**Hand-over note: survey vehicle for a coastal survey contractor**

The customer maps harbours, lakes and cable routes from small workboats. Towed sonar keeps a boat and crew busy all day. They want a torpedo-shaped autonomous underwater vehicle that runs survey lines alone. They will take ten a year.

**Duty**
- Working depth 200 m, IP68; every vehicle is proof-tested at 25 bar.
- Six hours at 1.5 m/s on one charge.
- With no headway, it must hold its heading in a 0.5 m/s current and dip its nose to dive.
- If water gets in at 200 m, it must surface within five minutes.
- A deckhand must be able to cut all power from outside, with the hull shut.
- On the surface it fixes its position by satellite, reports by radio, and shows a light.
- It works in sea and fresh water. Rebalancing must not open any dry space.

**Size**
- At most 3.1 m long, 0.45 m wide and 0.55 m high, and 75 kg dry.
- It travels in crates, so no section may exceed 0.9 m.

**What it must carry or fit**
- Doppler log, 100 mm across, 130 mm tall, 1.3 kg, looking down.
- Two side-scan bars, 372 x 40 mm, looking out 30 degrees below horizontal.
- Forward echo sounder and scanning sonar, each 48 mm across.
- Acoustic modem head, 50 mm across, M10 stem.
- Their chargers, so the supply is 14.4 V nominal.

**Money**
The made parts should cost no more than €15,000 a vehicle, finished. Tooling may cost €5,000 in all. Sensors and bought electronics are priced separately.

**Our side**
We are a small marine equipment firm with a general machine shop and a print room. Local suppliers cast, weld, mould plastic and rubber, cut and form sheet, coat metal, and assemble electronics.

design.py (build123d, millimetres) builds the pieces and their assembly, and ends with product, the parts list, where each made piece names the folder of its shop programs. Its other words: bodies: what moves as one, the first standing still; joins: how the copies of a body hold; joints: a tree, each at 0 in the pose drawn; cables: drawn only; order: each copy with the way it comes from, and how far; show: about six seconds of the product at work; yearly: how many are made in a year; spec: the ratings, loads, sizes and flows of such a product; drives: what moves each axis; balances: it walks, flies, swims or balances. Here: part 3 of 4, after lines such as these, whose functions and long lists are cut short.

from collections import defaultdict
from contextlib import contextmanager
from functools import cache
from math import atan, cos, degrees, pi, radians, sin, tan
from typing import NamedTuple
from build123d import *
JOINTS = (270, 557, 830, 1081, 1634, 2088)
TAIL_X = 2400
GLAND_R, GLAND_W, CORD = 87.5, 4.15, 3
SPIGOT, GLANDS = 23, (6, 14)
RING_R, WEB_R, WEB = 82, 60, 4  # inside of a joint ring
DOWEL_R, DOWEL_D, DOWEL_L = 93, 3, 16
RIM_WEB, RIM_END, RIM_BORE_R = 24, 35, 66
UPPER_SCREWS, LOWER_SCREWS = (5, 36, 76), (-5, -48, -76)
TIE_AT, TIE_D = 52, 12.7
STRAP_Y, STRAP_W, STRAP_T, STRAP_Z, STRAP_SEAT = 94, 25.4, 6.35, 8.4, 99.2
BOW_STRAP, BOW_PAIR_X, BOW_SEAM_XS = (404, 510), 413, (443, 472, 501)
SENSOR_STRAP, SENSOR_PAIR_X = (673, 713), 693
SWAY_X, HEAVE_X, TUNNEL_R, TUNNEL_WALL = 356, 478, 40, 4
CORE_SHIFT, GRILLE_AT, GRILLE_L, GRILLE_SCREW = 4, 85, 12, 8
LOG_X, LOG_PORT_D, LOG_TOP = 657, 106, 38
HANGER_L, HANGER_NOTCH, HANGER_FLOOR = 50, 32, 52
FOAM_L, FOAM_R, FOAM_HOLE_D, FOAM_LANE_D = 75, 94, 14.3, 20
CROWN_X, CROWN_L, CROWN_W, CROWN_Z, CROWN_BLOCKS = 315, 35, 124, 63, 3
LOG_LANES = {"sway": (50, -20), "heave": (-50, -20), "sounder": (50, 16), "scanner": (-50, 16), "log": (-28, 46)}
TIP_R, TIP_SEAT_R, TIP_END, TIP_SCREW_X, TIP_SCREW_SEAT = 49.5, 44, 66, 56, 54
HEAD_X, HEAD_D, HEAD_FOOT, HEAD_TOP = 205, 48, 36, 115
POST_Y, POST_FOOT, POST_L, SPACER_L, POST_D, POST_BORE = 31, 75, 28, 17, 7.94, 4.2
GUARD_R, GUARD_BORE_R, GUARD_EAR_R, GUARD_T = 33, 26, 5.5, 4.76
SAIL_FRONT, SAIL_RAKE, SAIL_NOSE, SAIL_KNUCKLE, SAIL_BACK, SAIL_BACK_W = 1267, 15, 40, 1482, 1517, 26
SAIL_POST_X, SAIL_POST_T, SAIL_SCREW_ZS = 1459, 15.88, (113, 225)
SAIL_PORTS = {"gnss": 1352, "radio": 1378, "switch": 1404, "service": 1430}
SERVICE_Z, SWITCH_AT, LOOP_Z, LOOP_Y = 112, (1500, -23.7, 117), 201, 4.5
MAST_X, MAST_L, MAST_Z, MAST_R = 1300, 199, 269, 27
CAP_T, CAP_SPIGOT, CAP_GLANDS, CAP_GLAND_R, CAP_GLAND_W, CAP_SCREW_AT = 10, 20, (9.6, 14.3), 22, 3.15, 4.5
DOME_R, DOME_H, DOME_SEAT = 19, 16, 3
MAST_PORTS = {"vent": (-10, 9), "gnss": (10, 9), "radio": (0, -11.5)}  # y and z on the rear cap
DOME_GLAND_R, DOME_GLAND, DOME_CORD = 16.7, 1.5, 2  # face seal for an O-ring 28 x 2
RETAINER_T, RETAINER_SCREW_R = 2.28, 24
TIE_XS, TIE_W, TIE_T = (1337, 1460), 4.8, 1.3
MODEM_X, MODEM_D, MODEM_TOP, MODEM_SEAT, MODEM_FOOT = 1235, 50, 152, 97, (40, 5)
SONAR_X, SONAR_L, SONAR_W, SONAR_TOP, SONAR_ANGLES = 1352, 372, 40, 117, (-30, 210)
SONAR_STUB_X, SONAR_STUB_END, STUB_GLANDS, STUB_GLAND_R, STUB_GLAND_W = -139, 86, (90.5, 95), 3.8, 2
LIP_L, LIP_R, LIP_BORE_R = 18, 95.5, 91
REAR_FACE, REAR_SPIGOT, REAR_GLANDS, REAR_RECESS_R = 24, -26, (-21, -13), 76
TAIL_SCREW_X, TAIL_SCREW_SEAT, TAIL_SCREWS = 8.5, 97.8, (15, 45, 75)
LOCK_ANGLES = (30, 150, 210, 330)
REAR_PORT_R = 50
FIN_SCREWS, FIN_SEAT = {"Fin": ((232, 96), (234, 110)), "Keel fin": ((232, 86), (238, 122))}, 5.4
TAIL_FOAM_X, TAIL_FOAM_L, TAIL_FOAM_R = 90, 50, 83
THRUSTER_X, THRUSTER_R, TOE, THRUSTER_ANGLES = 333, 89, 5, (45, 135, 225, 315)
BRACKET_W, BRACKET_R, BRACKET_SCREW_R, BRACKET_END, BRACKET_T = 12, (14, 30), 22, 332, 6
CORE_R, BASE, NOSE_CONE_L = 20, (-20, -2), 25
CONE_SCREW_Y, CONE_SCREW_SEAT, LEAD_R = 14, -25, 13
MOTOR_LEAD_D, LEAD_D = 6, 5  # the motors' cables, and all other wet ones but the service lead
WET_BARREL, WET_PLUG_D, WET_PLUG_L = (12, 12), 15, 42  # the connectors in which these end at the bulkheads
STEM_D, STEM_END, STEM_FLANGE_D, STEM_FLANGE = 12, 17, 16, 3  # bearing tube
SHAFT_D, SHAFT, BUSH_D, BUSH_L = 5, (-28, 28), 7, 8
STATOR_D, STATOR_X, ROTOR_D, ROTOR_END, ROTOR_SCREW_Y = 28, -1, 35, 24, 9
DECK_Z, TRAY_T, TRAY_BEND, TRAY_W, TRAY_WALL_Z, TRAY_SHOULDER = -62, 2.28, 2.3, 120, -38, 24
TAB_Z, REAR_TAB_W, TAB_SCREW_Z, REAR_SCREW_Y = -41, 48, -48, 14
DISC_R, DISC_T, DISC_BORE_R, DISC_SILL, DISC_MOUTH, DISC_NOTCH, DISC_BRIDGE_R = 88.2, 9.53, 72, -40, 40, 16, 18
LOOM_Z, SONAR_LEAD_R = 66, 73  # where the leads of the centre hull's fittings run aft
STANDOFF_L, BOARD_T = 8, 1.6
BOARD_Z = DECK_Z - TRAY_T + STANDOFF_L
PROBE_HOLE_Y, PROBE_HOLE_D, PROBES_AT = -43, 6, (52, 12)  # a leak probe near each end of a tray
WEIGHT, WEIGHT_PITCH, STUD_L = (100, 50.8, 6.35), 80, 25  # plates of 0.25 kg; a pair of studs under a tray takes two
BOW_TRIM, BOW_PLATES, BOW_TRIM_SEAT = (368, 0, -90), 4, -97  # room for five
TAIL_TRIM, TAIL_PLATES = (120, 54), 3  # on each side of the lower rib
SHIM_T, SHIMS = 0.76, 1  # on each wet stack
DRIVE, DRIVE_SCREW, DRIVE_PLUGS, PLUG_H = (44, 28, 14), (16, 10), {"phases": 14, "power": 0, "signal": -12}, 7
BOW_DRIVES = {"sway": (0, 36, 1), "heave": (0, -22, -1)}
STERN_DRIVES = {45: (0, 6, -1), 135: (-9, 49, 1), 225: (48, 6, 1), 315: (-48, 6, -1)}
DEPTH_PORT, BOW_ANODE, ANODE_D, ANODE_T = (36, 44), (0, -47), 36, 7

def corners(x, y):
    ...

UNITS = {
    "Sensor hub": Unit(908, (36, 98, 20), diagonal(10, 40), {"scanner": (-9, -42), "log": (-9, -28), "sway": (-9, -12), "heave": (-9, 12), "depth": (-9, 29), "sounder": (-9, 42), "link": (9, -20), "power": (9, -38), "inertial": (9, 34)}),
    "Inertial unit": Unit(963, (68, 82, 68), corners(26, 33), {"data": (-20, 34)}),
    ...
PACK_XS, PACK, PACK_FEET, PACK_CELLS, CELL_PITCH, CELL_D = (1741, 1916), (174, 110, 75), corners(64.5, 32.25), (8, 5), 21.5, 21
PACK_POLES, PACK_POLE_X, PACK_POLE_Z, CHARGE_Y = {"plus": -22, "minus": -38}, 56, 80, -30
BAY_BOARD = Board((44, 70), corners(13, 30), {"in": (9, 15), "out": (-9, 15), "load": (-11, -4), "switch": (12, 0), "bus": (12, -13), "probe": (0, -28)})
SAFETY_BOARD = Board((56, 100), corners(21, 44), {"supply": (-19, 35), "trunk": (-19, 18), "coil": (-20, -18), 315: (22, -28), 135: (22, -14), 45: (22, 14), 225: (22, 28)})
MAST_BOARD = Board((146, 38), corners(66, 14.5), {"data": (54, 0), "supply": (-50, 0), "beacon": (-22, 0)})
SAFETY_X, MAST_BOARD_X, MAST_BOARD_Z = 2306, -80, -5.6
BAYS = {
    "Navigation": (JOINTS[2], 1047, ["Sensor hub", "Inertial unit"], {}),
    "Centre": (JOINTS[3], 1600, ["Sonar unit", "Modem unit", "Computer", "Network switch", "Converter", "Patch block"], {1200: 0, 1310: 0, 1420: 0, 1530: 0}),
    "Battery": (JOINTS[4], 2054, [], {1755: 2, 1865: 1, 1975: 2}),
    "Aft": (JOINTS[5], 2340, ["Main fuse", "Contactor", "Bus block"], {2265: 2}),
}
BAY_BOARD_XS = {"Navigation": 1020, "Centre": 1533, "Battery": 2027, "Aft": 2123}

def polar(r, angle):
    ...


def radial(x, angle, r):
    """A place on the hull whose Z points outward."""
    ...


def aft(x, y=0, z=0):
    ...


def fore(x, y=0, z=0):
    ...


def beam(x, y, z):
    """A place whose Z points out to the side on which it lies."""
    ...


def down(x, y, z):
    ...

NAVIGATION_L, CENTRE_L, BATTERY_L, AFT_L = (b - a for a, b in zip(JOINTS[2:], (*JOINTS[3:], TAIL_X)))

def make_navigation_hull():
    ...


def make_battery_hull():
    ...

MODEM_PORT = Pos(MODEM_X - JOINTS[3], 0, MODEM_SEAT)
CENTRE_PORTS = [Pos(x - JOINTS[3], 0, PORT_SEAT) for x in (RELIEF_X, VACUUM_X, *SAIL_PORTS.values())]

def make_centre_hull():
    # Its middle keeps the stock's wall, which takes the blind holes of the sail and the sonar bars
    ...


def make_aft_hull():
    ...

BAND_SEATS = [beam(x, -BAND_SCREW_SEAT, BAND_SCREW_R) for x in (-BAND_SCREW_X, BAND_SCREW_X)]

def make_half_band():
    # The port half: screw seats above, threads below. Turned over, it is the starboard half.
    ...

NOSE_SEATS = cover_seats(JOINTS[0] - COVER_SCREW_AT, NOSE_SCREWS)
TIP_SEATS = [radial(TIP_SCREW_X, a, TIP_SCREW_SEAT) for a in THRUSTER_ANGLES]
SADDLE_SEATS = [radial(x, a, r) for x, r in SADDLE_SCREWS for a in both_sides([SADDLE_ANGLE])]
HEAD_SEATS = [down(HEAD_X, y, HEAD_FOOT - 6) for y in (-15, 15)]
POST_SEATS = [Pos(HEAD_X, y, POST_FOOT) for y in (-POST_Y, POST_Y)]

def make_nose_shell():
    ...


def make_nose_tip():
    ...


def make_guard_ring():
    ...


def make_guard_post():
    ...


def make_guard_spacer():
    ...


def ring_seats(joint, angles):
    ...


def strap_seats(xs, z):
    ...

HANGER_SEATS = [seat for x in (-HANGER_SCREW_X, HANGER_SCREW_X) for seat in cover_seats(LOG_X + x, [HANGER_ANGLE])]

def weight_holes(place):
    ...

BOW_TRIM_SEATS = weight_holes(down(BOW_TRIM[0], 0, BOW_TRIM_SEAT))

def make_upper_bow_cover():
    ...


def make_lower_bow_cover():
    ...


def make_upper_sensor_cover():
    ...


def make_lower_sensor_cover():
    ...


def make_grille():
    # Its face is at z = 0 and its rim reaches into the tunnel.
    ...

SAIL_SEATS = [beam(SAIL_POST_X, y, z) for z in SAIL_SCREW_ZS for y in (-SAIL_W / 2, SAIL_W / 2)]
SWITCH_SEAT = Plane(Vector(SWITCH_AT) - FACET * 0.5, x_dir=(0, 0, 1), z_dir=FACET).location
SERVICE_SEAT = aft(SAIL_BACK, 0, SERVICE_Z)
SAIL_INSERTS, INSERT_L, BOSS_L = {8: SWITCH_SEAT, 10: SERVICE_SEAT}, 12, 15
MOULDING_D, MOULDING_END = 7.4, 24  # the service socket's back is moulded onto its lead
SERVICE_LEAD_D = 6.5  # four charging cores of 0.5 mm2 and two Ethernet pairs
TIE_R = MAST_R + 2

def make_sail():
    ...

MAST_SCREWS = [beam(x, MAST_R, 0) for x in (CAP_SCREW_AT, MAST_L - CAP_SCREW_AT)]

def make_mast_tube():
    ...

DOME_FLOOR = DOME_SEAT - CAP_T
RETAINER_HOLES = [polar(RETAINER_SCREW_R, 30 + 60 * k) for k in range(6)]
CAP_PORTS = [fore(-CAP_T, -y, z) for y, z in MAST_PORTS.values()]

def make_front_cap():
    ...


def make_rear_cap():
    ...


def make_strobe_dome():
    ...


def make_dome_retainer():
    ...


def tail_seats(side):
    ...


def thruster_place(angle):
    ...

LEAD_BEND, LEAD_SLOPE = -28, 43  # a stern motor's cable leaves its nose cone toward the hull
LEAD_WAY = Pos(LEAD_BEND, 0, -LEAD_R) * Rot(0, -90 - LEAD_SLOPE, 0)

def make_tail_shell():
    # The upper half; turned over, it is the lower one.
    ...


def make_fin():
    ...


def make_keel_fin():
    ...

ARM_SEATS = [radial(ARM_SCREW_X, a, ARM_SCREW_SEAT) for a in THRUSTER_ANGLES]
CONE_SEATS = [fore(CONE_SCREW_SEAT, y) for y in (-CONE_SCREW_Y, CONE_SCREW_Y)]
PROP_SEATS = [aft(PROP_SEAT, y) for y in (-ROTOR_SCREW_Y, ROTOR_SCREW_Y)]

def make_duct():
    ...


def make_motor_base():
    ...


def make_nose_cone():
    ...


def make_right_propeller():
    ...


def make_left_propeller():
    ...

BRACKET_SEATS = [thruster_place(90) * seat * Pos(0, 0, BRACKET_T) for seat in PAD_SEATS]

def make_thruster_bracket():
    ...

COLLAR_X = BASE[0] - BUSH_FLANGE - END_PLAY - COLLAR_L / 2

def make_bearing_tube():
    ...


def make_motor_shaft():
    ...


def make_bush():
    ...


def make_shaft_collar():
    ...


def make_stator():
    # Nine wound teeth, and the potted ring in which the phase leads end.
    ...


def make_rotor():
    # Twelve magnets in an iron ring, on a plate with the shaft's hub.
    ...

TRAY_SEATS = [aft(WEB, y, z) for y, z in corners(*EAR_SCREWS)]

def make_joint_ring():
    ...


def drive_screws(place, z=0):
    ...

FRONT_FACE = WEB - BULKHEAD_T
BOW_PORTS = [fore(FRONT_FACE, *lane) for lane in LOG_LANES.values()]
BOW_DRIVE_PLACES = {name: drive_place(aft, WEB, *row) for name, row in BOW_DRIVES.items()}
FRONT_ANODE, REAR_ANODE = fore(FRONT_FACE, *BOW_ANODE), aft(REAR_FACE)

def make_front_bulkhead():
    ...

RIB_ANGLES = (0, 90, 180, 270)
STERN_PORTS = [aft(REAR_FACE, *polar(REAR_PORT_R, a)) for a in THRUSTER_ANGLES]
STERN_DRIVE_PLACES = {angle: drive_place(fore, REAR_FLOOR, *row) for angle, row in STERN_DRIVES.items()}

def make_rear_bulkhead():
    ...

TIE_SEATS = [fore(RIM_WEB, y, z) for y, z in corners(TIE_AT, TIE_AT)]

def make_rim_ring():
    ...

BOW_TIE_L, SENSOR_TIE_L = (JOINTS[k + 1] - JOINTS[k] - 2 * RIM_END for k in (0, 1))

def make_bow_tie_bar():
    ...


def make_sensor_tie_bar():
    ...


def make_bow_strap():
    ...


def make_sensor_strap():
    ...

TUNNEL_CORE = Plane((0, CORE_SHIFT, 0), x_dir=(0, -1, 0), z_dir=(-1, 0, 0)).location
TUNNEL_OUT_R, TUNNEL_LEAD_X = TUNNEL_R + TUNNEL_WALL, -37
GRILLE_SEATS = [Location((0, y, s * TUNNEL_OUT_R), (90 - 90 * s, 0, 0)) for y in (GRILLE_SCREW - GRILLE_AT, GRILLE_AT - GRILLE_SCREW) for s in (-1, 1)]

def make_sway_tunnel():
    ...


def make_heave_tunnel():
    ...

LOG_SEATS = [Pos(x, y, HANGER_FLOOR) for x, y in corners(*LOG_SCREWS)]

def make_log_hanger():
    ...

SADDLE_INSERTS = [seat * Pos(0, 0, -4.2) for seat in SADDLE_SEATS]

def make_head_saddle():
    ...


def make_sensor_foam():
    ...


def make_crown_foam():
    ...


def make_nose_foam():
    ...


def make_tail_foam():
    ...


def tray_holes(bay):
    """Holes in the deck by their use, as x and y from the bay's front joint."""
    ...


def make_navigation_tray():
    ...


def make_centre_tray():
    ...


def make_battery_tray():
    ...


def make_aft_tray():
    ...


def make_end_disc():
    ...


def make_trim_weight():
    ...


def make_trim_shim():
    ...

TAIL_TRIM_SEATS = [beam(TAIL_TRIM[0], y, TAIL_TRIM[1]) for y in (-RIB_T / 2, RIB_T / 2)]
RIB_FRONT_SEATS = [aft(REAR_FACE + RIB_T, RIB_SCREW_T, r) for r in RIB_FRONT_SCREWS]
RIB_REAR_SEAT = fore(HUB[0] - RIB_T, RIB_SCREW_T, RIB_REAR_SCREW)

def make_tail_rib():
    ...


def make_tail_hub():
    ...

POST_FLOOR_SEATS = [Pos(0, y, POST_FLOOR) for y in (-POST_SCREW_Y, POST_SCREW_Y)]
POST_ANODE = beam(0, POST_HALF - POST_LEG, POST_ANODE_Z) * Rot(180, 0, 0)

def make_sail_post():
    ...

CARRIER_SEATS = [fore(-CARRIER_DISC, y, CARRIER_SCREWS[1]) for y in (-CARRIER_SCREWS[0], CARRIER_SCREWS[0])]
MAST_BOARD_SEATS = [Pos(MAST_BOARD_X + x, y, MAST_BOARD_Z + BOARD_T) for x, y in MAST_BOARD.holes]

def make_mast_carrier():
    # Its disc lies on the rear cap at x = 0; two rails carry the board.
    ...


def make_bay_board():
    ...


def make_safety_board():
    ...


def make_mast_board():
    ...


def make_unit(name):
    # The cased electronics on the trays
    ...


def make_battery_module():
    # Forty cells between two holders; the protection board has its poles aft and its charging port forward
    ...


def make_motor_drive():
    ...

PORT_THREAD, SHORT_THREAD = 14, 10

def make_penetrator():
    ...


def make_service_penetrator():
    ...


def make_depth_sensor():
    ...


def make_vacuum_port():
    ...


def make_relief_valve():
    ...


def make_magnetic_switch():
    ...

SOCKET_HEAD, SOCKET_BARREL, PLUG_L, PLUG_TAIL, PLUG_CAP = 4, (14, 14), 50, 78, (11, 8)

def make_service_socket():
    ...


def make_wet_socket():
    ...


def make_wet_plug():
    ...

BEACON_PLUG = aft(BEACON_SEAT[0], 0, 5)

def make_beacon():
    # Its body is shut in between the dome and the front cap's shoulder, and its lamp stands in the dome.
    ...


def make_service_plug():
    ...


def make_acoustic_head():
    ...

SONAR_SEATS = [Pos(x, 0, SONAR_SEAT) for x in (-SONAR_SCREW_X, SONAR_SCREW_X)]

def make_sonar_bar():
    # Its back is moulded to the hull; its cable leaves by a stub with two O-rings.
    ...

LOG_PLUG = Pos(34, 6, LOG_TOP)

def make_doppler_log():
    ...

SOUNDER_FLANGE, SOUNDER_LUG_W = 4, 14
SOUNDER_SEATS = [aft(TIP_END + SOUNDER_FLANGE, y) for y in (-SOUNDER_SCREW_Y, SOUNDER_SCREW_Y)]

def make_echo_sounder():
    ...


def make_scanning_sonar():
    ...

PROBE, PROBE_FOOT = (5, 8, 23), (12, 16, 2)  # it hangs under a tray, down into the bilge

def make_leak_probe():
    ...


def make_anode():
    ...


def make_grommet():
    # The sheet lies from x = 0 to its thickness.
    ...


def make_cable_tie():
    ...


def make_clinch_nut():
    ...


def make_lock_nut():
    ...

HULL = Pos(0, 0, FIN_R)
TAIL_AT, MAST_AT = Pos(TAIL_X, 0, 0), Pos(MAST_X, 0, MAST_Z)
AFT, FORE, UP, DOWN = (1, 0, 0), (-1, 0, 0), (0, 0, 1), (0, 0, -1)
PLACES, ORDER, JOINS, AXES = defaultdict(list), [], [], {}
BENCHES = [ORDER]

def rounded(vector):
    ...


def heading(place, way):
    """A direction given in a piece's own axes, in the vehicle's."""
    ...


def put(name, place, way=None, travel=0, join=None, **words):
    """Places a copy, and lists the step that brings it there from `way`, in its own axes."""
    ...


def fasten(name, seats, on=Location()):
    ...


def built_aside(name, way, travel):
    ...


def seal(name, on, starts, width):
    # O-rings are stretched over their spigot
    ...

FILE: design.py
def motor_core(axis, at, hand):
    """A thruster's motor comes assembled; the propeller of its hand and the nose cone are screwed on."""
    places = [("Motor base", at), ("Bearing tube", at), ("Bush", at * fore(BASE[0])), ("Bush", at * aft(STEM_END)), ("Stator", at)]
    places += [("Rotor", at), ("Motor shaft", at), ("Shaft collar", at * Pos(COLLAR_X, 0, 0))]
    unit = [put(name, place) for name, place in places]
    BENCHES[-1][-len(unit):] = [{"put": unit}]
    base, tube, *bushes, stator, rotor, shaft, collar = unit
    JOINS.extend([[tube, base, "glue"], [stator, tube, "glue"], [shaft, rotor, "press"], *([bush, tube, "press"] for bush in bushes)])
    turning = [rotor, shaft, collar, *fasten("Collar screw", [Pos(COLLAR_X, 0, SHAFT_D / 2 + 3)], at)]
    turning += [put("Right propeller" if hand > 0 else "Left propeller", at, AFT, 40), *fasten("Cap screw", PROP_SEATS, at)]
    put("Nose cone", at, FORE, 20)
    fasten("Arm screw", CONE_SEATS, at)
    AXES[axis] = {"at": rounded((HULL * at).position), "axis": heading(at, AFT), "turning": turning, "motor": [stator, rotor]}


def mount_board(name, board, x, sheet):
    for u, y in board.holes:
        put("Standoff", Pos(x + u, y, DECK_Z - TRAY_T), DOWN, 15, (sheet, "press"))
    put(name, Pos(x, 0, BOARD_Z), UP, 20)
    fasten("Board screw", [Pos(x + u, y, BOARD_Z + BOARD_T) for u, y in board.holes])


def mount_unit(name, x, feet):
    put(name, Pos(x, 0, DECK_Z), UP, 90)
    fasten("Tray screw", [down(x + u, y, DECK_Z - TRAY_T) for u, y in feet])


def probe_places(bay):
    return [Pos(x, 0, DECK_Z - TRAY_T) for x in (BAYS[bay][0] + PROBES_AT[0], BAYS[bay][1] - PROBES_AT[1])]


def stack(seat, plates, shims=0):
    """Lays trim plates and shims on a seat; returns the seat on top of them."""
    for name, thick in [("Trim weight", WEIGHT[2])] * plates + [("Trim shim", SHIM_T)] * shims:
        seat = seat * Pos(0, 0, thick)
        put(name, seat, UP, 45)
    return seat


def nut_down(seat):
    for place in weight_holes(seat):
        put("Weight nut", place, UP, 35)


def load_tray(bay):
    """A tray with all that it carries, screwed to the ring or bulkhead ahead of it."""
    joint, end, units, weights = BAYS[bay]
    at = Pos(joint, 0, 0)
    with built_aside(f"{bay} tray", AFT, 40):
        sheet = put(f"{bay} tray", at)
        for y in (-REAR_SCREW_Y, REAR_SCREW_Y):
            put("Clinch nut", fore(end - TRAY_T, y, TAB_SCREW_Z), UP, 6, (sheet, "press"))
        for x, y in tray_holes(bay)["studs"][1]:
            put("Weight stud", down(joint + x, y, DECK_Z), DOWN, 40, (sheet, "press"))
        put("Grommet", Pos(BAY_BOARD_XS[bay], PROBE_HOLE_Y, DECK_Z) * Rot(0, 90, 0), FORE, 10, (sheet, "snap"))
        mount_board("Bay board", BAY_BOARD, BAY_BOARD_XS[bay], sheet)
        if bay == "Aft":
            mount_board("Safety board", SAFETY_BOARD, SAFETY_X, sheet)
        for name in units:
            mount_unit(name, UNITS[name].x, UNITS[name].feet)
        for x in PACK_XS * (bay == "Battery"):
            mount_unit("Battery module", x, PACK_FEET)
        for place in probe_places(bay):
            put("Leak probe", place, DOWN, 5, (sheet, "glue"))
    fasten("Tray screw", [seat * Pos(0, 0, TRAY_T) for seat in TRAY_SEATS], at)
    put("End disc", aft(end), UP, 20)
    fasten("Long cover screw", [aft(end + DISC_T, y, TAB_SCREW_Z) for y in (-REAR_SCREW_Y, REAR_SCREW_Y)])
    for x, plates in weights.items():
        if plates:
            nut_down(stack(down(x, 0, DECK_Z - TRAY_T), plates))


def dress_ring(ring, x, glands):
    put("Dowel", aft(x - DOWEL_L / 2, 0, DOWEL_R), UP, 40, (ring, "press"))
    seal("Hull O-ring", Pos(x, 0, 0), glands, GLAND_W)


def mount_drives(places, on):
    for place in places.values():
        put("Motor drive", on * place, UP, 45)
        fasten("Drive screw", drive_screws(place, DRIVE[2]), on)


def mount_anode(place):
    put("Anode", place, UP, 20)
    fasten("Anode screw", [Pos(0, 0, ANODE_T)], place)


def wet_kind(lane):
    return "Motor" if lane in BOW_DRIVES else "Sensor"


def plug_in(kind, port):
    put(f"{kind} plug", port * Pos(0, 0, SOCKET_HEAD), UP, WET_BARREL[1] + 4)


def close_band(x):
    halves = [Pos(x, 0, 0) * Rot(a, 0, 0) for a in (0, 180)]
    for half in halves:
        put("Half band", half, (0, -1, 0), 115)
    for half in halves:
        fasten("Band screw", BAND_SEATS, half)


def rim_place(joint, way):
    return Pos(JOINTS[joint], 0, 0) * Rot(0, 0, 90 - 90 * way)


def cover_module(name, joint, strap, pair_x, seam_xs=()):
    with built_aside(f"lower {name} cover", DOWN, 120):
        put(f"Lower {name} cover", Location())
        for s in (-1, 1):
            put(f"{name.capitalize()} strap", beam(strap[0], s * STRAP_Y, 0), DOWN, 30)
        fasten("Cover screw", strap_seats([pair_x], -STRAP_Z))
        if name == "bow":
            top = stack(Pos(BOW_TRIM), BOW_PLATES, SHIMS)
            fasten("Trim screw", BOW_TRIM_SEATS)
            nut_down(top)
    fasten("Cover screw", ring_seats(joint, LOWER_SCREWS))
    with built_aside(f"upper {name} cover", UP, 120):
        cover = put(f"Upper {name} cover", Location())
        for k in range(CROWN_BLOCKS * (name == "bow")):
            put("Crown foam", aft(CROWN_X + k * CROWN_L), (0, -1, 0), 100, (cover, "glue"))
    fasten("Cover screw", ring_seats(joint, UPPER_SCREWS) + strap_seats([pair_x], STRAP_Z) + strap_seats(seam_xs, 0))


def start_frame(joint, bar):
    ring = put("Rim ring", rim_place(joint + 1, -1))
    for y, z in corners(TIE_AT, TIE_AT):
        put(bar, Pos(JOINTS[joint] + RIM_END, y, z), FORE, 20)
    fasten("Tie bar screw", TIE_SEATS, rim_place(joint + 1, -1))
    return ring


def close_frame(joint):
    put("Rim ring", rim_place(joint, 1), FORE, 20)
    fasten("Tie bar screw", TIE_SEATS, rim_place(joint, 1))


def wet_joint(x):
    with built_aside(f"joint ring at {x}", FORE, 40):
        dress_ring(put("Joint ring", Pos(x, 0, 0)), x, [])


BOTH_GLANDS = [*GLANDS, *(-x - GLAND_W for x in GLANDS)]
BOW_AT = Pos(JOINTS[2], 0, 0)
TUNNELS = {"sway": Pos(SWAY_X, 0, 0), "heave": Pos(HEAVE_X, 0, 0) * Rot(-90, 0, 0)}
STERN_AXES = dict(zip(THRUSTER_ANGLES, ("upper port", "upper starboard", "lower starboard", "lower port")))
HANDS = dict(zip(THRUSTER_ANGLES, (1, -1, 1, -1)))
REAR_CAP_AT, CARRIER_AT = MAST_AT * Pos(MAST_L, 0, 0) * Rot(0, 0, 180), MAST_AT * Pos(MAST_L - CAP_SPIGOT, 0, 0)


def build_pressure_hull():
    dress_ring(put("Front bulkhead", BOW_AT), JOINTS[2], GLANDS)
    for name, port in zip(LOG_LANES, BOW_PORTS):
        put(f"{wet_kind(name)} socket", BOW_AT * port, UP, 30)
    mount_anode(BOW_AT * FRONT_ANODE)
    put("Depth sensor", BOW_AT * fore(FRONT_FACE, *DEPTH_PORT), UP, 35)
    mount_drives(BOW_DRIVE_PLACES, BOW_AT)
    load_tray("Navigation")
    put("Navigation hull", BOW_AT, AFT, NAVIGATION_L)
    for bay, length in (("Centre", CENTRE_L), ("Battery", BATTERY_L), ("Aft", AFT_L)):
        x = BAYS[bay][0]
        with built_aside(f"{bay} chassis", AFT, 40):
            dress_ring(put("Joint ring", Pos(x, 0, 0)), x, BOTH_GLANDS)
            load_tray(bay)
        with built_aside(f"{bay} tube", AFT, length):
            put(f"{bay} hull", Pos(x, 0, 0))
            if bay == "Centre":
                build_deck_gear()
        close_band(x)
    with built_aside("rear bulkhead", AFT, 60):
        put("Rear bulkhead", TAIL_AT)
        seal("Hull O-ring", TAIL_AT, REAR_GLANDS, GLAND_W)
        mount_drives(STERN_DRIVE_PLACES, TAIL_AT)
        for port in STERN_PORTS:
            put("Motor socket", TAIL_AT * port, UP, 20)
        mount_anode(TAIL_AT * REAR_ANODE)
    fasten("Lock screw", [radial(TAIL_SCREW_X, a, LIP_R - 0.22) for a in LOCK_ANGLES], TAIL_AT)


def build_tail():
    ribs = [TAIL_AT * radial(0, a, 0) for a in RIB_ANGLES]
    with built_aside("tail frame", AFT, 40):
        put("Tail hub", TAIL_AT)
        copies = []
        for rib in ribs:
            copies.append(put("Tail rib", rib, UP, 60))
            fasten("Rib screw", [RIB_REAR_SEAT], rib)
    for rib in ribs:
        fasten("Rib screw", RIB_FRONT_SEATS, rib)
    for turn_by in (0, 90):
        put("Tail foam", TAIL_AT * aft(TAIL_FOAM_X) * Rot(0, 0, turn_by), (1, 1, 0), 100, (copies[1], "glue"))
    head, nut = (stack(ribs[3] * seat, TAIL_PLATES, SHIMS) for seat in TAIL_TRIM_SEATS)
    fasten("Trim bolt", weight_holes(head))
    nut_down(nut)
    # Each motor's plug is passed through its hole in the loose shell and mated; the thruster waits beside the tail on its lead.
    for port in STERN_PORTS:
        plug_in("Motor", TAIL_AT * port)
    for a in (0, 180):
        half = TAIL_AT * Rot(a, 0, 0)
        put("Tail shell", half, UP, 140)
        fasten("Long cover screw", [seat for seats in tail_seats(1) for seat in seats], half)
    for rib, side, fin in zip(ribs, (1, -1, -1, 1), ["Fin"] * 3 + ["Keel fin"]):  # heads to port and upward
        put(fin, rib, UP, 90)
        fasten("Fin screw", [beam(x, side * FIN_SEAT, r) for x, r in FIN_SCREWS[fin]], rib)
    for angle, axis in STERN_AXES.items():
        at, bracket = TAIL_AT * thruster_place(angle), TAIL_AT * radial(0, angle, 0)
        with built_aside(f"{axis} thruster", AFT, 120):
            put("Duct", at)
            with built_aside(f"{axis} motor", heading(at, FORE), 50):
                motor_core(axis, at, HANDS[angle])
            fasten("Arm screw", ARM_SEATS, at)
            put("Thruster bracket", bracket, DOWN, 20)
            fasten("Pad screw", BRACKET_SEATS, bracket)
        fasten("Bracket screw", [aft(BRACKET_END, 0, BRACKET_SCREW_R)], bracket)

def build_deck_gear():
    """The centre tube is fitted out on the bench. Its seven leads hang out of its aft mouth while it slides on, and are plugged into the patch block there."""
    for angle, side in zip(SONAR_ANGLES, ("port", "starboard")):
        at = radial(SONAR_X, angle, 0)
        with built_aside(f"{side} sonar bar", heading(at, UP), 30):
            put("Sonar bar", at)
            for r in STUB_GLANDS:
                put("Stub O-ring", at * Pos(SONAR_STUB_X, 0, r + STUB_GLAND_W / 2), in_place="opened")
        fasten("Hull screw", SONAR_SEATS, at)
    glands = ["Service penetrator" if key == "service" else "Penetrator" for key in SAIL_PORTS]
    for name, port in zip(["Acoustic head", "Relief valve", "Vacuum port", *glands], [MODEM_PORT, *CENTRE_PORTS]):
        put(name, Pos(JOINTS[3], 0, 0) * port, UP, 20)
    put("Sail post", Pos(SAIL_POST_X, 0, 0), UP, 20)
    fasten("Hull screw", POST_FLOOR_SEATS, Pos(SAIL_POST_X, 0, 0))
    mount_anode(Pos(SAIL_POST_X, 0, 0) * POST_ANODE)  # it guards the centre hull through the post's bare foot and threads
    with built_aside("sail", UP, 160):
        sail = put("Sail", Location())
        for size, seat in SAIL_INSERTS.items():
            put(f"Insert M{size}", seat, UP, 20, (sail, "press"))
        put("Magnetic switch", SWITCH_SEAT, UP, 20)
        put("Service socket", SERVICE_SEAT, UP, 20)
    fasten("Cover screw", SAIL_SEATS)
    put("Service plug", Pos(SAIL_BACK + SOCKET_HEAD, 0, SERVICE_Z), AFT, 20)
    with built_aside("mast", UP, 40):
        tube = put("Mast tube", MAST_AT)
        with built_aside("rear cap", AFT, 190):
            put("Rear cap", REAR_CAP_AT)
            seal("Mast O-ring", REAR_CAP_AT, CAP_GLANDS, CAP_GLAND_W)
            for key, port in zip(MAST_PORTS, CAP_PORTS):
                put("Vacuum port" if key == "vent" else "Penetrator", REAR_CAP_AT * port, UP, 20)
            put("Mast carrier", CARRIER_AT, FORE, 20)
            fasten("Cap screw", CARRIER_SEATS, CARRIER_AT)
            put("Mast board", CARRIER_AT * Pos(MAST_BOARD_X, 0, MAST_BOARD_Z), FORE, 160)
            fasten("Carrier screw", MAST_BOARD_SEATS, CARRIER_AT)
        with built_aside("front cap", FORE, 30):
            put("Front cap", MAST_AT)
            seal("Mast O-ring", MAST_AT, CAP_GLANDS, CAP_GLAND_W)
            put("Beacon", MAST_AT, FORE, 40)
            put("Dome O-ring", MAST_AT * aft(DOME_FLOOR + DOME_GLAND / 2), DOWN, 20)
            put("Strobe dome", MAST_AT * Pos(-CAP_T - DOME_H, 0, 0), FORE, 25)
            put("Dome retainer", MAST_AT * fore(-CAP_T), UP, 20)
            fasten("Dome screw", [fore(-CAP_T - RETAINER_T, *hole) for hole in RETAINER_HOLES], MAST_AT)
        fasten("Cap screw", MAST_SCREWS, MAST_AT)
    for x in TIE_XS:
        tie = put("Cable tie", aft(x, 0, MAST_Z + MAST_R - TIE_R), join=(tube, "tie"), in_place="tied")
        JOINS.append([tie, "Sail-1", "tie"])


def build_bow():
    log = Pos(LOG_X, 0, 0)
    with built_aside("sensor module", FORE, 50):
        ring = start_frame(1, "Sensor tie bar")
        put("Sensor foam", aft(JOINTS[2] - RIM_END - FOAM_L), DOWN, SENSOR_TIE_L + 10, (ring, "glue"))
        with built_aside("Doppler log", FORE, 130):
            put("Doppler log", log)
            put("Log hanger", log, UP, 20)
            fasten("Log screw", LOG_SEATS, log)
        close_frame(1)
        cover_module("sensor", 1, SENSOR_STRAP, SENSOR_PAIR_X)
        fasten("Long cover screw", HANGER_SEATS)
    wet_joint(JOINTS[1])
    with built_aside("bow module", FORE, 50):
        start_frame(0, "Bow tie bar")
        for axis, hand in (("heave", -1), ("sway", 1)):
            at = TUNNELS[axis]
            with built_aside(f"{axis} tunnel", FORE, BOW_TIE_L + 10):
                put(f"{axis.capitalize()} tunnel", at)
                with built_aside(f"{axis} motor", heading(at, (0, 1, 0)), 140):
                    motor_core(axis, at * TUNNEL_CORE, hand)
                fasten("Arm screw", ARM_SEATS, at * TUNNEL_CORE)
                for y in (-GRILLE_AT, GRILLE_AT):
                    put("Grille", at * beam(0, y, 0), UP, 30)
                fasten("Grille screw", GRILLE_SEATS, at)
        close_frame(0)
        cover_module("bow", 0, BOW_STRAP, BOW_PAIR_X, BOW_SEAM_XS)
    close_band(JOINTS[1])
    wet_joint(JOINTS[0])
    with built_aside("nose", FORE, 50):
        put("Nose shell", Location())
        with built_aside("nose tip", FORE, 50):
            put("Nose tip", Location())
            put("Echo sounder", Location(), AFT, 60)
            fasten("Cover screw", SOUNDER_SEATS)
        fasten("Tip screw", TIP_SEATS)
        with built_aside("saddle", AFT, 150):
            saddle = put("Head saddle", Location())
            for place in SADDLE_INSERTS:
                put("Insert M3", place, UP, 10, (saddle, "press"))
            for place in POST_SEATS:
                put("Insert M4", place, UP, 20, (saddle, "press"))
            put("Nose foam", Location(), FORE, 20, (saddle, "glue"))
        fasten("Pad screw", SADDLE_SEATS)
        put("Scanning sonar", Location(), UP, 80)
        fasten("Cover screw", HEAD_SEATS)
        z = 0
        for name, length in (("Guard post", POST_L), ("Guard spacer", SPACER_L)):
            for seat in POST_SEATS:
                put(name, seat * Pos(0, 0, z) * Rot(0, -90, 0), AFT, 45)
            put("Guard ring", Pos(HEAD_X, 0, POST_FOOT + z + length), UP, 20)
            z += length + GUARD_T
        fasten("Guard screw", [seat * Pos(0, 0, z) for seat in POST_SEATS])
        put("Rim ring", rim_place(0, -1), FORE, 30)
        fasten("Cover screw", NOSE_SEATS)
    close_band(JOINTS[0])


def mate_bow():
    """The bow stands 80 short of the bulkhead, on the spare turns of its five leads, while these are plugged in."""
    for lane, port in zip(LOG_LANES, BOW_PORTS):
        plug_in(wet_kind(lane), BOW_AT * port)
    with built_aside("bow", FORE, 80):
        build_bow()
    close_band(JOINTS[2])


build_pressure_hull()
build_tail()
mate_bow()


# ---------------------------------------------------------------- cables
def cable(d, way, finish="black rubber"):
    """A cable along straight runs. Each corner of `way` is bent to 3.2 diameters, or to the radius that follows its x, y and z."""
    points = [Vector(p[:3]) + HULL.position for p in way]
    runs = [(b - a).normalized() for a, b in zip(points, points[1:])]
    through = [(points[0], runs[0])]
    for row, corner, before, after in zip(way[1:], points[1:], runs, runs[1:]):
        half, bend = radians(before.get_angle(after)) / 2, row[3] if len(row) > 3 else 3.2 * d
        if half > 0.01:
            reach, bulge = bend * tan(half), bend / cos(half) - bend
            middle = [(corner + (after - before).normalized() * bulge, (before + after).normalized())] * (half > 0.4)
            through += [(corner - before * reach, before), *middle, (corner + after * reach, after)]
    through.append((points[-1], runs[-1]))
    return {"d": d, "finish": finish, "through": [["frame", rounded(p), rounded(t)] for p, t in through]}


def spot(place, *local):
    return tuple((place * Pos(*local)).position)


def plug(name, key):
    unit = UNITS[name]
    return unit.x + unit.plugs[key][0], unit.plugs[key][1], DECK_Z + unit.size[2] + PLUG_H


def bay_plug(bay, key):
    return BAY_BOARD_XS[bay] + BAY_BOARD.plugs[key][0], BAY_BOARD.plugs[key][1], BOARD_Z + BOARD_T


def safety_plug(key):
    return SAFETY_X + SAFETY_BOARD.plugs[key][0], SAFETY_BOARD.plugs[key][1], BOARD_Z + BOARD_T


def pole(pack, key):
    return PACK_XS[pack] + PACK_POLE_X, PACK_POLES[key], POLE_Z


def charging_port(pack):
    return PACK_XS[pack] - PACK_POLE_X, CHARGE_Y, POLE_Z


def socket_place(lane):
    return BOW_AT * fore(FRONT_FACE, *LOG_LANES[lane]) if lane in LOG_LANES else TAIL_AT * STERN_PORTS[THRUSTER_ANGLES.index(lane)]


def wet_end(lane):
    return spot(socket_place(lane), 0, 0, SOCKET_HEAD + WET_PLUG_L)


def dry_end(lane, out=0):
    return spot(socket_place(lane), 0, 0, -PORT_THREAD - out)


def drive_plug(axis, key, out=0):
    place = BOW_AT * BOW_DRIVE_PLACES[axis] if axis in BOW_DRIVES else TAIL_AT * STERN_DRIVE_PLACES[axis]
    return spot(place, DRIVE_PLUGS[key], 0, DRIVE[2] + PLUG_H + out)


def rise(start, z):
    return [start, (*start[:2], z)]


def drop(z, end):
    return [(*end[:2], z), end]


def hop(start, end, z, *via):
    return [*rise(start, z), *((x, y, z) for x, y in via), *drop(z, end)]


def slack(d, at, way, toward, aside, turns=1):
    """Spare turns in a cable that runs along X; each lets a joint be drawn apart by 20 diameters."""
    half = 3.2 * d + 1
    square = [(half, 0), (half, 2 * half), (-half, 2 * half), (-half, 0)] * turns
    return [tuple(Vector(at) + Vector(way * u, 0, 0) + Vector(toward) * v + Vector(aside) * k / 3) for k, (u, v) in enumerate(square)]


def into_drive(axis, key, out=20):
    return [drive_plug(axis, key, out), drive_plug(axis, key)]


def motor_lead(at, bend_x):
    return [spot(at, STATOR_X, 0, -LEAD_R), spot(at, bend_x, 0, -LEAD_R)]


def to_phases(axis, swing=0):
    """A motor socket's lead swings out for room, and turns back into its drive."""
    over, end = into_drive(axis, "phases", 21)
    lane = Vector(dry_end(axis)[1:])
    wide = lane + (lane - Vector(*end[1:])).normalized() * swing
    return [dry_end(axis), (over[0], wide.X, wide.Y, 3 * MOTOR_LEAD_D), (*over, 3 * MOTOR_LEAD_D), end]


def stern_power_way(angle):
    start, z = plug("Bus block", angle), STERN_DRIVES[angle][1]
    spare = slack(6, (SAFETY_X + 12, start[1], z), 1, DOWN if angle == 135 else UP, (0, -6.5 if angle in (135, 315) else 6.5, 0))
    return [*rise(start, z), *spare, *into_drive(angle, "power", 22)]


def stern_signal_way(angle):
    start = safety_plug(angle)
    spare = slack(3, (start[0] + 20, start[1], -16), 1, DOWN, (0, 4 if start[1] > 0 else -4, 0), 2)
    return [*rise(start, -16), *spare, *into_drive(angle, "signal", 12)]


def trunk_way(aft_bay, bay, z, aside, *via):
    start = bay_plug(aft_bay, "out")
    spare = slack(6, (BAYS[aft_bay][0] - 20, start[1], z), -1, UP if z < 20 else DOWN, (0, aside, 0))
    return [*rise(start, z), *spare, *((x, y, z) for x, y in via), *drop(z, bay_plug(bay, "in"))]


def battery_way(pack, key):
    """Each module has its own pair; that of the forward one crosses over, and passes the aft one to starboard."""
    start, side, name = pole(pack, key), (1, -1)[pack], ("forward", "aft")[pack]
    lane, lift = side * abs(start[1]), 10 * (key == "minus")
    across = [(start[0] + 16, start[1], POLE_Z), (start[0] + 66, lane, POLE_Z + 2 * lift), (start[0] + 130, lane, POLE_Z)] * (pack == 0)
    end = plug("Main fuse" if key == "plus" else "Bus block", name)
    high = POLE_Z + 8
    spare = slack(8, (JOINTS[5] - 16, lane, high), 1, DOWN, (0, 8.5 * side, 0))
    return [start, *across, *spare, (JOINTS[5] + 36, end[1], high), *drop(high, end)]


def feed_way(axis, x):
    start = plug("Bus block", axis)
    return [*rise(start, FEED_Z), *slack(6, (x, start[1], FEED_Z), -1, DOWN, (0, 8 if start[1] > 0 else -8, 0))]


def stern_motor_way(angle):
    at, lane = TAIL_AT * thruster_place(angle), polar(REAR_PORT_R, angle)
    bend = (at * LEAD_WAY).position
    run = ((bend.Y**2 + bend.Z**2) ** 0.5 - REAR_PORT_R) / sin(radians(LEAD_SLOPE - TOE))
    spare = slack(MOTOR_LEAD_D, (TAIL_X + 205, *lane), -1, (0, *polar(-1, angle)), (0, *polar(7.5, angle + 90)))
    return [*motor_lead(at, LEAD_BEND), spot(at * LEAD_WAY, 0, 0, run), *spare, (TAIL_X + TAIL_FOAM_X + TAIL_FOAM_L, *lane), wet_end(angle)]


def past_the_log(name, d):
    lane = LOG_LANES[name]
    spare = slack(d, (LOG_X - 10, *lane), 1, (0, 1 if lane[0] > 0 else -1, 0), (0, 0, 8))
    return [*spare, (JOINTS[2] - RIM_END - FOAM_L, *lane), wet_end(name)]


def bow_motor_way(axis, out, lane_x):
    at = TUNNELS[axis] * TUNNEL_CORE
    return [*motor_lead(at, TUNNEL_LEAD_X), spot(at, TUNNEL_LEAD_X, 0, -out), (lane_x, *LOG_LANES[axis]), *past_the_log(axis, MOTOR_LEAD_D)]


def nose_sensor_way(name, side, *start):
    over = (side * 25, TUNNEL_OUT_R + 5)
    spare = slack(LEAD_D, (JOINTS[0] - 25, over[0], 5), 1, DOWN, (0, 8 * side, 0))
    return [*start, *spare, (JOINTS[0] + 5, over[0], 12), (SWAY_X - 46, *over), (SWAY_X + 29, *over), (HEAVE_X - 38, *LOG_LANES[name]), *past_the_log(name, LEAD_D)]


def log_way():
    """Its spare length lies in a hairpin through the hanger's notch."""
    start, (y, z), high, turn_x = spot(Pos(LOG_X, 0, 0) * LOG_PLUG, 0, 0, PLUG_H), LOG_LANES["log"], HANGER_FLOOR + 10, LOG_X - 55
    return [*rise(start, high), (turn_x, start[1], high), (turn_x, y, high), (LOG_X + 28, y, high), (LOG_X + 56, y, z), wet_end("log")]


def sonar_way(angle, key):
    stub, end = radial(SONAR_X + SONAR_STUB_X, angle, 0), plug("Patch block", f"{key} in")
    knee = spot(stub, 0, 0, SONAR_LEAD_R)
    return [spot(stub, 0, 0, SONAR_STUB_END), knee, (end[0] + 22, *knee[1:]), (end[0] + 60, *polar(44, angle)), (end[0] + 60, end[1], 8), *drop(8, end)]


def crown_way(x, key):
    """From a port at the centre hull's crown aft, clear above the tray's harness, and down into the patch block."""
    end = plug("Patch block", f"{key} in")
    lane = 0.4 * end[1]
    return [(x, 0, LOOM_Z), (x + 24, lane, LOOM_Z), (end[0], lane, LOOM_Z), (end[0], lane, 16), *drop(-10, end)]


def mast_way(start, ahead, side, loop, key):
    """Its hairpin in the sail lets this be lifted off its post."""
    lane, y, port = spot(MAST_AT, 0, *MAST_PORTS[key])[1:], side * LOOP_Y, SAIL_PORTS[key]
    bend, low = (lane[1] - LOOP_Z) / 2 - 0.5, LOOP_Z - 42 + 8 * side
    spare = [(port - 34, 16 * side, LOOP_Z), (port - 34, 16 * side, low), (port, 0, low)]
    return [start, (start[0] + ahead, *lane), (loop, *lane, bend), (loop, y, LOOP_Z, bend), (SAIL_POST_X, y, LOOP_Z), *spare, *crown_way(port, key)]


def charge_way(pack, key, lane, aside, *via):
    end = charging_port(pack)
    spare = slack(4, (JOINTS[4] - 8, lane, POLE_Z), 1, DOWN, (0, aside, 0))
    return [*rise(plug("Patch block", key), POLE_Z), *spare, *((x, y, POLE_Z) for x, y in via), (end[0] - 14, *end[1:]), end]


def beacon_way(side):
    start, end = ((x, side, z) for x, _, z in (BEACON_LEAD, MAST_BEACON))
    return [start, *slack(1.5, (start[0] + 12, *start[1:]), 1, UP, (0, 2 * side, 0), 2), *drop(start[2], end)]


def probe_way(bay, probe):
    start, x = bay_plug(bay, "probe"), BAY_BOARD_XS[bay]
    end = spot(probe, 0, -PROBE[1] / 2, -7)
    high, low = start[2] + 18, end[2]
    return [*rise(start, high), (x, PROBE_HOLE_Y, high), (x, PROBE_HOLE_Y, low), (end[0], PROBE_HOLE_Y, low), end]


MAST_DATA, MAST_SUPPLY, MAST_BEACON = (spot(CARRIER_AT, MAST_BOARD_X + MAST_BOARD.plugs[key][0], 0, MAST_BOARD_Z + z) for key, z in (("data", BOARD_T), ("supply", 0), ("beacon", BOARD_T)))
BEACON_LEAD = spot(MAST_AT * BEACON_PLUG, 0, 0, PLUG_H)
FEED_Z, TRUNK_Z, POLE_Z, RED, GREY = 48, 50, DECK_Z + PACK_POLE_Z, "red rubber", "grey rubber"
FEED_ARCH = [(JOINTS[3] - 34, 34, FEED_Z), (JOINTS[3] - 72, 16, 82), (JOINTS[2] + 76, 16, 82)]  # over the compass
HOTEL_PLUS, HOTEL_MINUS = (spot(Pos(safety_plug("supply")), x, 0, 0) for x in (2.75, -2.75))

# Rails
#   Battery, 14.4 V (12 to 16.8), 100 Ah: two modules in parallel, each on its own pair and 80 A fuse; 69 A each at the peak.
#   Drive bus, 14.4 V, 132 A peak: fuses, contactor, bus block, then a fused pair of 14 AWG to each of six 40 A drives.
#     The pairs are twisted and screened, and those of the bow arch 110 over the middle of the compass.
#     The drives are screwed to the bulkheads, and their heat goes through these into the sea.
#   Hotel, 14.4 V, 5 A: fuse holder's 7.5 A tap, the safety board's main switch, then the trunk through the four bay
#     boards. It returns by the trunk and the safety board to the bus block.
#   Charge, 16.8 V at the cells, 10 A: four poles of the service socket, then a pair from the patch block to each module's
#     charging port, whose diode keeps the poles dead in the sea; the other four are Ethernet.
#   24 V, 3 A: converter, to computer, network switch, sonar unit and modem unit. The sensor hub makes its own 24 V.
#   5 V, 0.7 A: computer, to the mast board and the beacon, which runs on its own reserve when this fails.
# Motors (22 A at full thrust, no brake or encoder): each has three phases from its drive, through a socket in a bulkhead.
#   A drive is set to take 22 A at most from the bus, and to give the phases 35 A for 0.2 s while its motor starts or reverses.
#   The stern drives take their pulses from the safety board, the bow drives from the sensor hub.
# Sensors: Doppler log, echo sounder, scanning sonar, depth sensor and inertial unit on the sensor hub; through the patch
#   block, sonar bars on the sonar unit, acoustic head on the modem unit and mast board on the computer; two leak probes
#   in parallel on each bay board.
# Stop: the magnetic switch closes the run line. Open, it turns the hotel rail off and breaks the contactor coil's return.
#   The beacon has a magnetic switch of its own, worked through the dome, which also cuts off its reserve.
# Leak: a wet probe is an input of the safety board's controller, which keeps the contactor in and drives the stern
#   thrusters up to the surface, in some three minutes from 200 m.
# Each dry cable has a keyed plug at every joint that it crosses; pairs and plugs are drawn as one plain cable
CABLES = [
    *(cable(8, battery_way(pack, key), colour) for pack in (0, 1) for key, colour in (("plus", RED), ("minus", "black rubber"))),
    cable(8, hop(plug("Main fuse", "out"), plug("Contactor", "in"), 22), RED),
    cable(8, hop(plug("Contactor", "out"), plug("Bus block", "plus"), 22), RED),
    cable(6, [*feed_way("sway", JOINTS[3] - 12), *FEED_ARCH, *into_drive("sway", "power", 31)], RED),
    cable(6, [*feed_way("heave", JOINTS[3] - 12), *((x, -y, z) for x, y, z in FEED_ARCH), (882, -22, 30), *into_drive("heave", "power", 30)], RED),
    *(cable(6, stern_power_way(a), RED) for a in THRUSTER_ANGLES),
    *(cable(3, stern_signal_way(a), GREY) for a in THRUSTER_ANGLES),
    *(cable(MOTOR_LEAD_D, stern_motor_way(a)) for a in THRUSTER_ANGLES),
    *(cable(MOTOR_LEAD_D, to_phases(a, 8)) for a in THRUSTER_ANGLES),
    cable(MOTOR_LEAD_D, bow_motor_way("sway", 59, HEAVE_X - 33)),
    cable(MOTOR_LEAD_D, bow_motor_way("heave", 67, LOG_X - 47)),
    *(cable(MOTOR_LEAD_D, to_phases(axis)) for axis in BOW_DRIVES),
    cable(3, [drive_plug("sway", "signal"), *drop(BOW_DRIVES["sway"][1], plug("Sensor hub", "sway"))], GREY),
    cable(3, [*reversed(into_drive("heave", "signal", 10)), (865, 12, -2), *drop(-2, plug("Sensor hub", "heave"))], GREY),
    cable(4, hop(plug("Main fuse", "hotel"), HOTEL_PLUS, 60), RED),
    cable(4, hop(plug("Bus block", "hotel"), HOTEL_MINUS, 30)),
    cable(3, hop(safety_plug("coil"), plug("Contactor", "coil"), 28), GREY),
    cable(6, hop(safety_plug("trunk"), bay_plug("Aft", "in"), TRUNK_Z), "blue rubber"),
    *(cable(6, trunk_way(*row), "blue rubber") for row in (("Aft", "Battery", 50, -14), ("Battery", "Centre", 40, 16, (1570, 31)), ("Centre", "Navigation", 38, -14))),
    *(cable(2, probe_way(bay, probe), GREY) for bay in BAYS for probe in probe_places(bay)),
    cable(4, hop(bay_plug("Centre", "load"), plug("Converter", "in"), -13), RED),
    cable(4, hop(bay_plug("Navigation", "load"), plug("Sensor hub", "power"), 30, (990, -34)), RED),
    cable(4, hop(plug("Converter", "sonar"), plug("Sonar unit", "power"), 11), RED),
    cable(4, hop(plug("Converter", "modem"), plug("Modem unit", "power"), 11), RED),
    cable(4, hop(plug("Converter", "computer"), plug("Computer", "power"), 5), RED),
    cable(3, hop(plug("Converter", "switch"), plug("Network switch", "power"), -13), RED),
    cable(3, hop(plug("Computer", "bus"), bay_plug("Centre", "bus"), 1, (1490, 19), (1515, -13)), GREY),
    cable(4, hop(plug("Network switch", "computer"), plug("Computer", "link"), 5), GREY),
    cable(4, hop(plug("Network switch", "sonar"), plug("Sonar unit", "link"), 11), GREY),
    cable(4, [*rise(plug("Network switch", "hub"), 38), *slack(4, (JOINTS[3] + 30, -20, 38), -1, DOWN, (0, 5, 0)), *drop(38, plug("Sensor hub", "link"))], GREY),
    cable(4, hop(plug("Modem unit", "link"), plug("Computer", "modem"), 5), GREY),
    cable(4, hop(plug("Inertial unit", "data"), plug("Sensor hub", "inertial"), 27), GREY),
    cable(3, [(JOINTS[2] + WEB + 2, *DEPTH_PORT), (JOINTS[2] + 30, *DEPTH_PORT), *drop(DEPTH_PORT[1], plug("Sensor hub", "depth"))], GREY),
    cable(LEAD_D, log_way()),
    cable(LEAD_D, nose_sensor_way("sounder", 1, (TIP_END + SOUNDER_FLANGE + PLUG_H, 0, 0), (HEAD_X - 5, 0, 0))),
    cable(LEAD_D, nose_sensor_way("scanner", -1, (HEAD_X, 0, HEAD_FOOT - PLUG_H), (HEAD_X, 0, 3))),
    *(cable(LEAD_D, [dry_end(name), dry_end(name, 28), *drop(LOG_LANES[name][1], plug("Sensor hub", name))]) for name in ("log", "sounder", "scanner")),
    *(cable(4, sonar_way(angle, key)) for angle, key in zip(SONAR_ANGLES, ("port", "starboard"))),
    cable(LEAD_D, [(MODEM_X, 0, MODEM_SEAT - PORT_THREAD), *crown_way(MODEM_X, "head")]),
    cable(LEAD_D, mast_way(MAST_DATA, 2, 1, 1568, "gnss")),
    cable(LEAD_D, mast_way(MAST_SUPPLY, 8, -1, 1557, "radio")),
    cable(SERVICE_LEAD_D, [spot(SERVICE_SEAT, 0, 0, -MOULDING_END), (1444, 0, SERVICE_Z), (1486, 0, 190), (SAIL_PORTS["service"], 0, 190), *crown_way(SAIL_PORTS["service"], "service")]),
    cable(LEAD_D, [spot(SWITCH_SEAT, 0, 0, -SHORT_THREAD), spot(SWITCH_SEAT, 0, 0, -26), (1466, -12, 126), (1440, -12, 188), (SAIL_PORTS["switch"], 0, 188), *crown_way(SAIL_PORTS["switch"], "switch")]),
    *(cable(4, hop(plug("Patch block", key), plug(unit, key), z)) for unit, key, z in (("Sonar unit", "port", 17), ("Sonar unit", "starboard", 17), ("Modem unit", "head", 28), ("Computer", "gnss", 23), ("Computer", "radio", 17), ("Network switch", "service", 17))),
    cable(3, hop(plug("Patch block", "switch"), bay_plug("Centre", "switch"), -12), GREY),
    cable(4, charge_way(0, "forward charge", -30, 5)),
    cable(4, charge_way(1, "aft charge", -42, -5, (PACK_XS[0] - 70, -51), (PACK_XS[1] - 95, -51))),
    cable(1.5, beacon_way(-1), RED),
    cable(1.5, beacon_way(1)),
]

if __name__ == "__main__":
    assembly = Compound(children=[
        *[place * make_navigation_hull() for place in PLACES["Navigation hull"]],  # Navigation hull
        *[place * make_centre_hull() for place in PLACES["Centre hull"]],  # Centre hull
        *[place * make_battery_hull() for place in PLACES["Battery hull"]],  # Battery hull
        *[place * make_aft_hull() for place in PLACES["Aft hull"]],  # Aft hull
        *[place * make_half_band() for place in PLACES["Half band"]],  # Half band
        *[place * make_joint_ring() for place in PLACES["Joint ring"]],  # Joint ring
        *[place * make_front_bulkhead() for place in PLACES["Front bulkhead"]],  # Front bulkhead
        *[place * make_rear_bulkhead() for place in PLACES["Rear bulkhead"]],  # Rear bulkhead
        *[place * make_rim_ring() for place in PLACES["Rim ring"]],  # Rim ring
        *[place * make_bow_tie_bar() for place in PLACES["Bow tie bar"]],  # Bow tie bar
        *[place * make_sensor_tie_bar() for place in PLACES["Sensor tie bar"]],  # Sensor tie bar
        *[place * make_bow_strap() for place in PLACES["Bow strap"]],  # Bow strap
        *[place * make_sensor_strap() for place in PLACES["Sensor strap"]],  # Sensor strap
        *[place * make_nose_shell() for place in PLACES["Nose shell"]],  # Nose shell
        *[place * make_nose_tip() for place in PLACES["Nose tip"]],  # Nose tip
        *[place * make_head_saddle() for place in PLACES["Head saddle"]],  # Head saddle
        *[place * make_guard_ring() for place in PLACES["Guard ring"]],  # Guard ring
        *[place * make_guard_post() for place in PLACES["Guard post"]],  # Guard post
        *[place * make_guard_spacer() for place in PLACES["Guard spacer"]],  # Guard spacer
        *[place * make_upper_bow_cover() for place in PLACES["Upper bow cover"]],  # Upper bow cover
        *[place * make_lower_bow_cover() for place in PLACES["Lower bow cover"]],  # Lower bow cover
        *[place * make_upper_sensor_cover() for place in PLACES["Upper sensor cover"]],  # Upper sensor cover
        *[place * make_lower_sensor_cover() for place in PLACES["Lower sensor cover"]],  # Lower sensor cover
        *[place * make_sway_tunnel() for place in PLACES["Sway tunnel"]],  # Sway tunnel
        *[place * make_heave_tunnel() for place in PLACES["Heave tunnel"]],  # Heave tunnel
        *[place * make_grille() for place in PLACES["Grille"]],  # Grille
        *[place * make_log_hanger() for place in PLACES["Log hanger"]],  # Log hanger
        *[place * make_nose_foam() for place in PLACES["Nose foam"]],  # Nose foam
        *[place * make_sensor_foam() for place in PLACES["Sensor foam"]],  # Sensor foam
        *[place * make_tail_foam() for place in PLACES["Tail foam"]],  # Tail foam
        *[place * make_crown_foam() for place in PLACES["Crown foam"]],  # Crown foam
        *[place * make_navigation_tray() for place in PLACES["Navigation tray"]],  # Navigation tray
        *[place * make_centre_tray() for place in PLACES["Centre tray"]],  # Centre tray
        *[place * make_battery_tray() for place in PLACES["Battery tray"]],  # Battery tray
        *[place * make_aft_tray() for place in PLACES["Aft tray"]],  # Aft tray
        *[place * make_end_disc() for place in PLACES["End disc"]],  # End disc
        *[place * make_trim_weight() for place in PLACES["Trim weight"]],  # Trim weight
        *[place * make_trim_shim() for place in PLACES["Trim shim"]],  # Trim shim
        *[place * make_bay_board() for place in PLACES["Bay board"]],  # Bay board
        *[place * make_safety_board() for place in PLACES["Safety board"]],  # Safety board
        *[place * make_mast_board() for place in PLACES["Mast board"]],  # Mast board
        *[place * make_sail() for place in PLACES["Sail"]],  # Sail
        *[place * make_sail_post() for place in PLACES["Sail post"]],  # Sail post
        *[place * make_mast_tube() for place in PLACES["Mast tube"]],  # Mast tube
        *[place * make_strobe_dome() for place in PLACES["Strobe dome"]],  # Strobe dome
        *[place * make_dome_retainer() for place in PLACES["Dome retainer"]],  # Dome retainer
        *[place * make_front_cap() for place in PLACES["Front cap"]],  # Front cap
        *[place * make_rear_cap() for place in PLACES["Rear cap"]],  # Rear cap
        *[place * make_mast_carrier() for place in PLACES["Mast carrier"]],  # Mast carrier
        *[place * make_tail_rib() for place in PLACES["Tail rib"]],  # Tail rib
        *[place * make_tail_hub() for place in PLACES["Tail hub"]],  # Tail hub
        *[place * make_tail_shell() for place in PLACES["Tail shell"]],  # Tail shell
        *[place * make_fin() for place in PLACES["Fin"]],  # Fin
        *[place * make_keel_fin() for place in PLACES["Keel fin"]],  # Keel fin
        *[place * make_thruster_bracket() for place in PLACES["Thruster bracket"]],  # Thruster bracket
        *[place * make_duct() for place in PLACES["Duct"]],  # Duct
        *[place * make_motor_base() for place in PLACES["Motor base"]],  # Motor base
        *[place * make_nose_cone() for place in PLACES["Nose cone"]],  # Nose cone
        *[place * make_right_propeller() for place in PLACES["Right propeller"]],  # Right propeller
        *[place * make_left_propeller() for place in PLACES["Left propeller"]],  # Left propeller
        *[place * make_bearing_tube() for place in PLACES["Bearing tube"]],  # Bearing tube
        *[place * make_motor_shaft() for place in PLACES["Motor shaft"]],  # Motor shaft
        *[place * make_unit("Sensor hub") for place in PLACES["Sensor hub"]],  # Sensor hub
        *[place * make_unit("Inertial unit") for place in PLACES["Inertial unit"]],  # Inertial unit
        *[place * make_unit("Sonar unit") for place in PLACES["Sonar unit"]],  # Sonar unit
        *[place * make_unit("Modem unit") for place in PLACES["Modem unit"]],  # Modem unit
        *[place * make_unit("Computer") for place in PLACES["Computer"]],  # Computer
        *[place * make_unit("Network switch") for place in PLACES["Network switch"]],  # Network switch
        *[place * make_unit("Converter") for place in PLACES["Converter"]],  # Converter
        *[place * make_unit("Patch block") for place in PLACES["Patch block"]],  # Patch block
        *[place * make_unit("Main fuse") for place in PLACES["Main fuse"]],  # Main fuse
        *[place * make_unit("Contactor") for place in PLACES["Contactor"]],  # Contactor
        *[place * make_unit("Bus block") for place in PLACES["Bus block"]],  # Bus block
        *[place * make_stator() for place in PLACES["Stator"]],  # Stator
        *[place * make_rotor() for place in PLACES["Rotor"]],  # Rotor
        *[place * make_bush() for place in PLACES["Bush"]],  # Bush
        *[place * make_shaft_collar() for place in PLACES["Shaft collar"]],  # Shaft collar
        *[place * make_motor_drive() for place in PLACES["Motor drive"]],  # Motor drive
        *[place * make_battery_module() for place in PLACES["Battery module"]],  # Battery module
        *[place * make_penetrator() for place in PLACES["Penetrator"]],  # Penetrator
        *[place * make_service_penetrator() for place in PLACES["Service penetrator"]],  # Service penetrator
        *[place * make_wet_socket() for place in PLACES["Motor socket"]],  # Motor socket
        *[place * make_wet_socket() for place in PLACES["Sensor socket"]],  # Sensor socket
        *[place * make_wet_plug() for place in PLACES["Motor plug"]],  # Motor plug
        *[place * make_wet_plug() for place in PLACES["Sensor plug"]],  # Sensor plug
        *[place * make_relief_valve() for place in PLACES["Relief valve"]],  # Relief valve
        *[place * make_beacon() for place in PLACES["Beacon"]],  # Beacon

        *[place * make_depth_sensor() for place in PLACES["Depth sensor"]],  # Depth sensor
        *[place * make_vacuum_port() for place in PLACES["Vacuum port"]],  # Vacuum port
        *[place * make_magnetic_switch() for place in PLACES["Magnetic switch"]],  # Magnetic switch
        *[place * make_service_socket() for place in PLACES["Service socket"]],  # Service socket
        *[place * make_service_plug() for place in PLACES["Service plug"]],  # Service plug
        *[place * make_acoustic_head() for place in PLACES["Acoustic head"]],  # Acoustic head
        *[place * make_sonar_bar() for place in PLACES["Sonar bar"]],  # Sonar bar
        *[place * make_doppler_log() for place in PLACES["Doppler log"]],  # Doppler log
        *[place * make_echo_sounder() for place in PLACES["Echo sounder"]],  # Echo sounder
        *[place * make_scanning_sonar() for place in PLACES["Scanning sonar"]],  # Scanning sonar
        *[place * make_leak_probe() for place in PLACES["Leak probe"]],  # Leak probe
        *[place * make_anode() for place in PLACES["Anode"]],  # Anode
        *[place * make_grommet() for place in PLACES["Grommet"]],  # Grommet
        *[place * make_cable_tie() for place in PLACES["Cable tie"]],  # Cable tie
        *[place * make_clinch_nut() for place in PLACES["Clinch nut"]],  # Clinch nut
        *[place * make_lock_nut() for place in PLACES["Weight nut"]],  # Weight nut
